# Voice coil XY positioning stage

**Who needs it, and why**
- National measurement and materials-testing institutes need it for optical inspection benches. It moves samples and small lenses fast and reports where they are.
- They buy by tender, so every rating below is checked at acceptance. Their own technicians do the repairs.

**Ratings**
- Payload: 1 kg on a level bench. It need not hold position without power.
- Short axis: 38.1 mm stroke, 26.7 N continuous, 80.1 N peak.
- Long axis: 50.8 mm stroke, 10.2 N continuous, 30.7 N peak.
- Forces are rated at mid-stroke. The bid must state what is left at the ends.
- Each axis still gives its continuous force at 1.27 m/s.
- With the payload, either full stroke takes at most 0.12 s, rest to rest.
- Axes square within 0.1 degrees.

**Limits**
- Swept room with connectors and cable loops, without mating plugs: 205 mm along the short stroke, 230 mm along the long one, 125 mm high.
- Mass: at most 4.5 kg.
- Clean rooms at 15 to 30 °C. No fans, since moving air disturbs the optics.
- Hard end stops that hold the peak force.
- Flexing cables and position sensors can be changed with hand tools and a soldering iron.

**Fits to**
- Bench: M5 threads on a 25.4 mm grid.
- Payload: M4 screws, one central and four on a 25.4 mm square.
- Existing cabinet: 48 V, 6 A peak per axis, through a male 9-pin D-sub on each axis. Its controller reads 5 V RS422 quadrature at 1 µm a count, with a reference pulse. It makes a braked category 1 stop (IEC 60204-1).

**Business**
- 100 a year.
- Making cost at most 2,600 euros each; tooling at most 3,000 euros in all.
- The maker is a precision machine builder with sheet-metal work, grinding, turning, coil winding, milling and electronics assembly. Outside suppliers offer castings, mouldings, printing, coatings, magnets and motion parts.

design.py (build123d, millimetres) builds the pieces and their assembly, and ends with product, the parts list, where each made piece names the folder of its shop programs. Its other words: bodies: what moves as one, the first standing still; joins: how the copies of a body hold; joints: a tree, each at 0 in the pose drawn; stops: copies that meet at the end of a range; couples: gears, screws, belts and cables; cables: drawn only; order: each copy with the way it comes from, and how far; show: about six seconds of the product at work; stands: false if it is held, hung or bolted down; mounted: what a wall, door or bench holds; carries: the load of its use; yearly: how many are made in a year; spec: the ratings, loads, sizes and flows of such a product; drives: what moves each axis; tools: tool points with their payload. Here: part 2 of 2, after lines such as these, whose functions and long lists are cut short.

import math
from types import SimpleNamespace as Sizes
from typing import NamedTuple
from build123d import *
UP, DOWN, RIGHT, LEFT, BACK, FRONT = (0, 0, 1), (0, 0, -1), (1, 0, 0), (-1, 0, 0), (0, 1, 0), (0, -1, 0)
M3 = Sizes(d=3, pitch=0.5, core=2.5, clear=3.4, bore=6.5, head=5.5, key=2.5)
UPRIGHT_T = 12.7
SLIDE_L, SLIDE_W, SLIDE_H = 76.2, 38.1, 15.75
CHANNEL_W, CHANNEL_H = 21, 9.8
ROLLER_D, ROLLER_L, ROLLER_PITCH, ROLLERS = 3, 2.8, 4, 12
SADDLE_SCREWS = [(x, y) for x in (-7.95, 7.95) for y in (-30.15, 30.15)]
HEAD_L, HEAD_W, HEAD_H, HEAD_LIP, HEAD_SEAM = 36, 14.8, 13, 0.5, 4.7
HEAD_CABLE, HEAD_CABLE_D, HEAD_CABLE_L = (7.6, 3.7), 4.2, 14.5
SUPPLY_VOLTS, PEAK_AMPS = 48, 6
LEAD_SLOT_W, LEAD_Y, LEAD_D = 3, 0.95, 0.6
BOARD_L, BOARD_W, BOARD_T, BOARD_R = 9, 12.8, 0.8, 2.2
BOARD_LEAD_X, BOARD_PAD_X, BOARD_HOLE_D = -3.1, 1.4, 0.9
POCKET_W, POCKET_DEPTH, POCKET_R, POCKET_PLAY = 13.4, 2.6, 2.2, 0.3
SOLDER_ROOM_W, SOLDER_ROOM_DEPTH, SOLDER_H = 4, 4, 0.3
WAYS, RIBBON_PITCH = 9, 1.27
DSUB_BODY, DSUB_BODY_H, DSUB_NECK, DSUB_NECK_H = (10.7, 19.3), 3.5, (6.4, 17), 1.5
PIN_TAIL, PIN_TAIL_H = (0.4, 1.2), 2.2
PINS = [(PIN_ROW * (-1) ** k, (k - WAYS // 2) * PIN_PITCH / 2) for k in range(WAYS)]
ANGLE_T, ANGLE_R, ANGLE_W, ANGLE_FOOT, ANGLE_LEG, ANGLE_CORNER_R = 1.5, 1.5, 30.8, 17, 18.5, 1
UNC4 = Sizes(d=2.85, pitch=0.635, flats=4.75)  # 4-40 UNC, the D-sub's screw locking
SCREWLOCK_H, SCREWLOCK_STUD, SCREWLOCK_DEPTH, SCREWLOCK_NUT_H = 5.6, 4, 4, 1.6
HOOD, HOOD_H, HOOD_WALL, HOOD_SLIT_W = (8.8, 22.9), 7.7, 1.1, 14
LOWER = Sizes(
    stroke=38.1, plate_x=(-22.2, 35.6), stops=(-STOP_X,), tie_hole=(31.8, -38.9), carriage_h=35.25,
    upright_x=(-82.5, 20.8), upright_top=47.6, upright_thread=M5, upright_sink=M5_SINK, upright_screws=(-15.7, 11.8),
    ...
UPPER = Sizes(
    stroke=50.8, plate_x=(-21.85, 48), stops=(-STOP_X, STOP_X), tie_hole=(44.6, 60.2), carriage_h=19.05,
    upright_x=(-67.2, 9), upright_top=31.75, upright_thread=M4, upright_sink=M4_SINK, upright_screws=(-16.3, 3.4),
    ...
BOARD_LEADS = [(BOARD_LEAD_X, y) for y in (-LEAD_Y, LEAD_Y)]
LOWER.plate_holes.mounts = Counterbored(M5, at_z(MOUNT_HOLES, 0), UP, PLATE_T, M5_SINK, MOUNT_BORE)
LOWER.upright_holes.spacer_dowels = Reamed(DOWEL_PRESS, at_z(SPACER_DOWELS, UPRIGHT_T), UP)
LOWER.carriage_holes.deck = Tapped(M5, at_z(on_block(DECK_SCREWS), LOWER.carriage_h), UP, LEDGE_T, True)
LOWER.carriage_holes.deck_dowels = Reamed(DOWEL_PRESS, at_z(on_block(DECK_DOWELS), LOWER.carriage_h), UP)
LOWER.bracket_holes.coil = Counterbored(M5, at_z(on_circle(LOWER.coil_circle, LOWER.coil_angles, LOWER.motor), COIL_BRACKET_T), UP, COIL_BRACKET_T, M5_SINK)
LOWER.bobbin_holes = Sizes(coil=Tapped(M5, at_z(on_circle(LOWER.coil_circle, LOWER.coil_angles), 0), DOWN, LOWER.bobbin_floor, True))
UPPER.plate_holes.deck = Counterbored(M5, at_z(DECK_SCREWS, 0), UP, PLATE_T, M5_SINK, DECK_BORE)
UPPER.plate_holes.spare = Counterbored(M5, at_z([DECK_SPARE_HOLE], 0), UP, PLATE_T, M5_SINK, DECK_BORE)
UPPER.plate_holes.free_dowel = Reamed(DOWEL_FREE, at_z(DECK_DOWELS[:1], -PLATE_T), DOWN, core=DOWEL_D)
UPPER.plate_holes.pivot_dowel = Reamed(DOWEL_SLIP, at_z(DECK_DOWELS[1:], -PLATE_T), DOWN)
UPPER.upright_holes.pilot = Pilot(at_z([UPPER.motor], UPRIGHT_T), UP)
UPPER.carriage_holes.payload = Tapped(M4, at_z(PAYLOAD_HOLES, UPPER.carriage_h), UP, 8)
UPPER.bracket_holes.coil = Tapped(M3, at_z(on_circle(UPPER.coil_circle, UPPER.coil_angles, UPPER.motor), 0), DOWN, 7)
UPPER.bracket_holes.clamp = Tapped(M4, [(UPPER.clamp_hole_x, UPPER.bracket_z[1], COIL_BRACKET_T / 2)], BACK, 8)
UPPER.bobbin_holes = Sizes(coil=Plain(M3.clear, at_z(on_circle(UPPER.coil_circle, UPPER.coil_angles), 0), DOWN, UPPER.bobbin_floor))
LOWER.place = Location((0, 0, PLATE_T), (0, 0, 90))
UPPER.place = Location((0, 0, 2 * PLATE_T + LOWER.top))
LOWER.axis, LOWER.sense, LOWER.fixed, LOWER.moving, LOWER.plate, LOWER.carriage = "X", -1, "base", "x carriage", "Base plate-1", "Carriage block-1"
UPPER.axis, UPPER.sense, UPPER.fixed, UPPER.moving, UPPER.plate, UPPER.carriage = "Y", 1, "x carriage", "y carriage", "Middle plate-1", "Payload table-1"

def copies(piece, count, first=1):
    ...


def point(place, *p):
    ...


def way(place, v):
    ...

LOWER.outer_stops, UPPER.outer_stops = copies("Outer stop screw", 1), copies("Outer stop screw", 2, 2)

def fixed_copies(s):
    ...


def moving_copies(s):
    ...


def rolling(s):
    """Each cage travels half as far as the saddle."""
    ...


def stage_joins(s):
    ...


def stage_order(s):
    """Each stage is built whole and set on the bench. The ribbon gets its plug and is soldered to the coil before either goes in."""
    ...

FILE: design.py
def stage_cables(s):
    """The nine ways of the ribbon, the winding's two leads, and the encoder's lead."""
    lie = s.coil_y + POCKET_DEPTH - BOARD_T - SOLDER_H - RIBBON_PITCH / 2
    foot = s.end + UPRIGHT_T + ANGLE_T + RIBBON_PITCH
    tails = DSUB_BODY_H + DSUB_NECK_H + PIN_TAIL_H + RIBBON_PITCH / 2
    path = [(s.motor[0] + s.board_x + BOARD_PAD_X, lie), (s.motor[0] - s.coil_d / 2 - 4, lie), *s.loop, (s.connector[0] - tails - 5, foot)]
    headings = [LEFT, LEFT, *[(b[0] - a[0], b[1] - a[1], 0) for a, b in zip(path[1:], path[3:])], RIGHT]
    bodies = [s.moving] * 3 + [f"{s.axis.lower()} cage 1"] * 2 + [s.fixed] * 4  # the loop hangs free; its middle moves half as far, as the cage does
    heights = [s.motor[1] + (s.connector[1] - s.motor[1]) * share for share in (0, 0, 0, 0.2, 0.5, 0.8, 1, 1, 1)]
    ribbon = []
    for k, (row, along) in enumerate(PINS):
        across = (k - WAYS // 2) * RIBBON_PITCH
        through = [[body, point(s.place, *p, z - across), way(s.place, heading)] for body, p, z, heading in zip(bodies, path, heights, headings)]
        through += [[s.fixed, point(s.at_dsub, x, y, -tails), way(s.at_dsub, LEFT)] for x, y in ((HOOD[0] / 2 - 0.4, across), (row, along))]
        ribbon.append({"d": RIBBON_PITCH, "finish": "black plastic", "through": through})
    leads = [{"d": LEAD_D, "finish": "copper", "through": [[s.moving, point(s.at_board, *p, z), way(s.at_board, UP)] for z in (POCKET_DEPTH - s.flange_t, BOARD_T)]} for p in BOARD_LEADS]
    encoder = {"d": HEAD_CABLE_D, "finish": "light grey plastic",
               "through": [[s.fixed, point(s.at_head, HEAD_CABLE[0], HEAD_L / 2 + y, HEAD_CABLE[1]), way(s.place, BACK)] for y in (-1, HEAD_CABLE_L)]}
    return [*ribbon, *leads, encoder]


def made(name, material, finish):
    return {name: {"folder": name.lower().replace(" ", "_"), "material": material, "finish": finish}}


def bought(standard, *names, **more):
    return {name: {"bought": standard, **more} for name in names}


def bought_magnet(s, grams):
    return bought(f"neodymium magnet N48H {s.magnet_d} x {s.magnet_l}, +0/-0.05, axial, nickel plated, unmagnetised", f"{s.axis} magnet", material="steel", finish=NICKEL, grams=grams)


def bought_wire(s, finish, grams):
    """The wire is bought, wound on the bobbin and set by heat. The layers are even in number, so both ends lie at the flange's slot."""
    return bought(f"self-bonding copper wire {s.wire}, class 155, {s.turns} turns in {s.layers} layers, {s.ohms} ohm", f"{s.axis} winding", material="copper", finish=finish, grams=grams)


def stainless(standard, *names):
    return bought(standard, *names, material="stainless steel 304", finish="stainless steel")


def black(standard, *names):
    return bought(standard, *names, material="alloy steel 42CrMo4", finish="blackened steel")


ALUMINIUM, SHEET_ALUMINIUM, SOFT_STEEL = "aluminium 6061-T6", "aluminium 5052-H32", "free-cutting steel 11SMnPb30"
BLUE, DARK, NICKEL = "#2c0ab8 anodised aluminium", "#343436 anodised aluminium", "nickel"
DSUB = "D-sub 9 plug, insulation displacement for 1.27 flat cable AWG 26, with cover, 2 A a pin"
# The X motor's peak force, with the payload on, asks 4.8 N m of pitch and 4.3 N m of yaw: 170 N on an end roller, of 200 N allowed.
SLIDE = f"crossed roller slide {SLIDE_L} x {SLIDE_W} x {SLIDE_H}, travel 55, {ROLLER_D} mm rollers, preloaded, 600 N"
product = {
    "name": "Voice coil XY positioning stage",
    "yearly": 100,
    "pieces": {
        **{k: v for name in ("Base plate", "Middle plate", "X motor bracket", "Y motor bracket", "Motor spacer", "Carriage block", "Payload table", "X coil bracket", "Y coil bracket")
           for k, v in made(name, ALUMINIUM, BLUE).items()},
        **made("X housing", SOFT_STEEL, NICKEL), **made("Y housing", SOFT_STEEL, NICKEL), **made("X pole", SOFT_STEEL, NICKEL), **made("Y pole", SOFT_STEEL, NICKEL),
        **made("X bobbin", ALUMINIUM, "#707072 anodised aluminium"), **made("Y bobbin", ALUMINIUM, "#707072 anodised aluminium"),
        **made("Terminal board", "FR4", "green plastic"), **made("Encoder shim", SHEET_ALUMINIUM, BLUE),
        **made("Connector bracket", SHEET_ALUMINIUM, BLUE),
        **bought_magnet(LOWER, 383), **bought_magnet(UPPER, 217), **bought_wire(LOWER, "#d97a10 plastic", 172), **bought_wire(UPPER, "copper", 111),
        **bought(SLIDE, "Slide bed", material="aluminium", finish=DARK),
        **bought(SLIDE, "Slide saddle", material="aluminium", finish=DARK,
                 threads=[{"male": False, "d": M3.d, "pitch": M3.pitch, "from": [*p, SLIDE_H], "to": [*p, CHANNEL_H]} for p in SADDLE_SCREWS]),
        **bought(SLIDE, "V rail", "Roller cage", "Roller", material="steel", finish="steel"),
        **bought(SLIDE, "Bed end plate", "Saddle end plate", "Bed end screw", "Saddle end screw", material="steel", finish="blackened steel"),
        **bought("optical linear encoder head 5 V 0.6 W, 1 um, RS422 quadrature, with lead", "Encoder head", material="aluminium", finish="#c8c8c8 paint", grams=22),
        **bought("gold-plated steel tape scale 6 x 0.2, pitch 20 um, self-adhesive", "Encoder scale", material="steel", finish="#c4c414 paint", grams=0.6),
        **bought("magnetic reference mark actuator for the encoder head", "Reference mark", material="aluminium", finish="#505052 plastic", grams=3),
        **bought(DSUB, "Connector shell", material="steel", finish=NICKEL, grams=2.5),
        **bought(DSUB, "Connector insert", material="PBT-GF30", finish="black plastic", grams=1.2),
        **bought(DSUB, "Connector pin", material="brass", finish="gold", grams=0.1),
        **bought(DSUB, "Connector hood", material="PBT-GF30", finish="#d0d0d0 plastic", grams=1),
        **bought("D-sub screwlock 4-40 UNC, stud 4", "Screwlock", material="steel", finish=NICKEL, grams=0.8,
                 threads=[{"male": True, "d": UNC4.d, "pitch": UNC4.pitch, "from": [0, 0, 0], "to": [0, 0, -SCREWLOCK_STUD]}]),
        **bought("hexagon nut 4-40 UNC, small pattern", "Screwlock nut", material="steel", finish=NICKEL, grams=0.2,
                 threads=[{"male": False, "d": UNC4.d, "pitch": UNC4.pitch, "from": [0, 0, 0], "to": [0, 0, SCREWLOCK_NUT_H]}]),
        # All screws and nuts are set with medium-strength thread locker.
        **stainless("ISO4762 M2x6", "Mark screw"), **stainless("ISO4762 M3x6", "Foot screw"), **stainless("ISO4762 M3x12", "Bed screw", "Coil bracket screw", "Y bobbin screw"),
        **stainless("ISO4762 M3x16", "Saddle screw"), **stainless("ISO4762 M4x12", "Y housing screw"),
        **stainless("ISO4762 M5x6", "Inner stop screw"), **stainless("ISO4762 M5x12", "Outer stop screw"), **stainless("ISO4762 M5x8", "X bobbin screw"),
        **stainless("ISO4762 M5x16", "Deck screw"), **stainless("ISO4762 M5x30", "X housing screw"),
        # Black screws are of alloy steel, class 12.9.
        **black("ISO4762 M2.5x16", "Head screw"), **black("ISO4762 M5x20", "X bracket screw"), **black("ISO4762 M4x20", "Y bracket screw"),
        **bought("ISO2338 3x8", "Bed dowel", "Motor bracket dowel", "Saddle dowel", "Spacer dowel", "Deck dowel")},
    "bodies": {
        "base": [*fixed_copies(LOWER), "Motor spacer-1", *copies("Spacer dowel", 2)],
        "x carriage": [*moving_copies(LOWER), *copies("Deck dowel", 2), *copies("Deck screw", 4), *fixed_copies(UPPER)],
        "y carriage": moving_copies(UPPER),
        **rolling(LOWER).bodies, **rolling(UPPER).bodies},
    "joins": [*stage_joins(LOWER), *stage_joins(UPPER), *[[d, "X motor bracket-1", "press"] for d in copies("Spacer dowel", 2)],
              *[[d, LOWER.carriage, "press"] for d in copies("Deck dowel", 2)]],
    "joints": rolling(LOWER).joints + rolling(UPPER).joints,
    "couples": rolling(LOWER).couples + rolling(UPPER).couples,
    # The heads of solid screws are the hard stops, without buffers. The controller's limits and its braked emergency stop keep the carriages off them.
    # An outer stop's screw yields at 3.4 kN; the screws of the motor brackets at 4.3 kN (X) and 3.2 kN (Y) on the inner stop.
    "stops": [{"joint": "x", "at": -LOWER.travel, "between": [LOWER.carriage, "Inner stop screw-1"]},
              {"joint": "x", "at": LOWER.travel, "between": ["Saddle end plate-1", LOWER.outer_stops[0]]},
              {"joint": "y", "at": UPPER.travel, "between": [UPPER.carriage, "Inner stop screw-2"]},
              {"joint": "y", "at": -UPPER.travel, "between": ["Saddle end plate-3", UPPER.outer_stops[0]]}],
    # Direct drive: force = turns a metre x flux through the winding x current. The flux is least with the coil drawn right out.
    # X: 8 layers of 77 turns, 14000 /m x 1.34 mWb = 18.8 N/A at mid-stroke, 12.9 at the worse end. Peak: 4.3 A and 33 V; at that end 6 A and 46 V give 77 N.
    # Y: 6 layers of 120 turns, 11600 /m x 0.66 mWb = 7.7 N/A at mid-stroke, 5.7 at the worse end. Peak: 4 A and 31 V, at that end 5.3 A and 42 V.
    # These are for 20 C; at 80 C the supply leaves 82 % (X) and 93 % (Y) of the peak at the worse end.
    # Rated forces are for mid-stroke: 1.42 and 1.33 A. Their 36 W leave by bobbins, brackets and plates, with the windings near 85 C.
    # The speed is the motors' limit. Within its stroke X reaches 1.1 m/s, and each axis about 1 m/s with the payload.
    "drives": [{"joint": "x", "by": ["X housing-1", "X winding-1"], "rated": 26.7, "peak": 80.1, "speed": 1270, "brake": False},
               {"joint": "y", "by": ["Y housing-1", "Y winding-1"], "rated": 10.2, "peak": 30.7, "speed": 1270, "brake": False}],
    "tools": [{"on": UPPER.carriage, "at": point(UPPER.place, 0, 0, UPPER.top), "payload_kg": 1}],
    # The amplifiers and the controller stand in a cabinet of their own. Its emergency stop is of category 1 (IEC 60204-1): the amplifiers brake at peak current,
    #   which halts any move within its stroke in 0.06 s, and after 0.1 s a contactor cuts the motor rail and shorts the windings. The encoders stay live.
    #   A power cut starts the same stop, on the charge of the cabinet's capacitors.
    # Motor rail: 48 V, isolated and fused in the cabinet, through one servo amplifier for each axis: 6 A peak, and an I2t limit of 1.5 A.
    #   X winding: X amplifier, D-sub on the X motor bracket, ribbon (four ways out, four back, one spare), terminal board, two leads.
    #   Y winding: Y amplifier, D-sub on the Y motor bracket, and on as for X.
    # Encoder rail: 5 V, 0.12 A a head, from the controller.
    #   X and Y heads: their own round leads (5 V, 0 V, A, B, reference) run on to its encoder inputs; only their first length is drawn
    # The Y head's lead and the cabinet's Y cable ride on X: they are tied at the M4 holes of middle plate and base, with a free loop of 50 mm radius between
    # There is no brake, fan or limit switch.
    # Each ribbon is one high-flex cable with its plug pressed on. A bead of silicone grips it in the bobbin's pocket, and peels off when it is renewed.
    "cables": [*stage_cables(LOWER), *stage_cables(UPPER)],
    "order": [*stage_order(LOWER), *stage_order(UPPER)],
    "show": [{"move": {"x": -19, "y": -25}, "seconds": 0.8}, {"move": {"y": 25}, "seconds": 0.9}, {"move": {"x": 0}, "seconds": 0.4},
             {"move": {"y": -25}, "seconds": 0.9}, {"move": {"x": 19}, "seconds": 0.4}, {"move": {"y": 25}, "seconds": 0.9},
             {"move": {"x": -19, "y": -25}, "seconds": 1}, {"move": {"x": 0, "y": 0}, "seconds": 0.7}],
    "carries": [{"on": [UPPER.carriage], "newtons": 10}],
    "mounted": [LOWER.plate],
    "stands": False,
    "spec": {"grams": 3600, "volts": SUPPLY_VOLTS,
             "work": [{"drive": joint, "by": "motor", "out": joint, "travel": s.stroke, "newtons": force, "rated": 3 * force} for s, joint, force in ((LOWER, "x", 26.7), (UPPER, "y", 10.2))],
             "loads": [{"on": "X bobbin-1", "newtons": 80.1, "way": RIGHT}, {"on": "Y bobbin-1", "newtons": 30.7, "way": BACK}]},
}
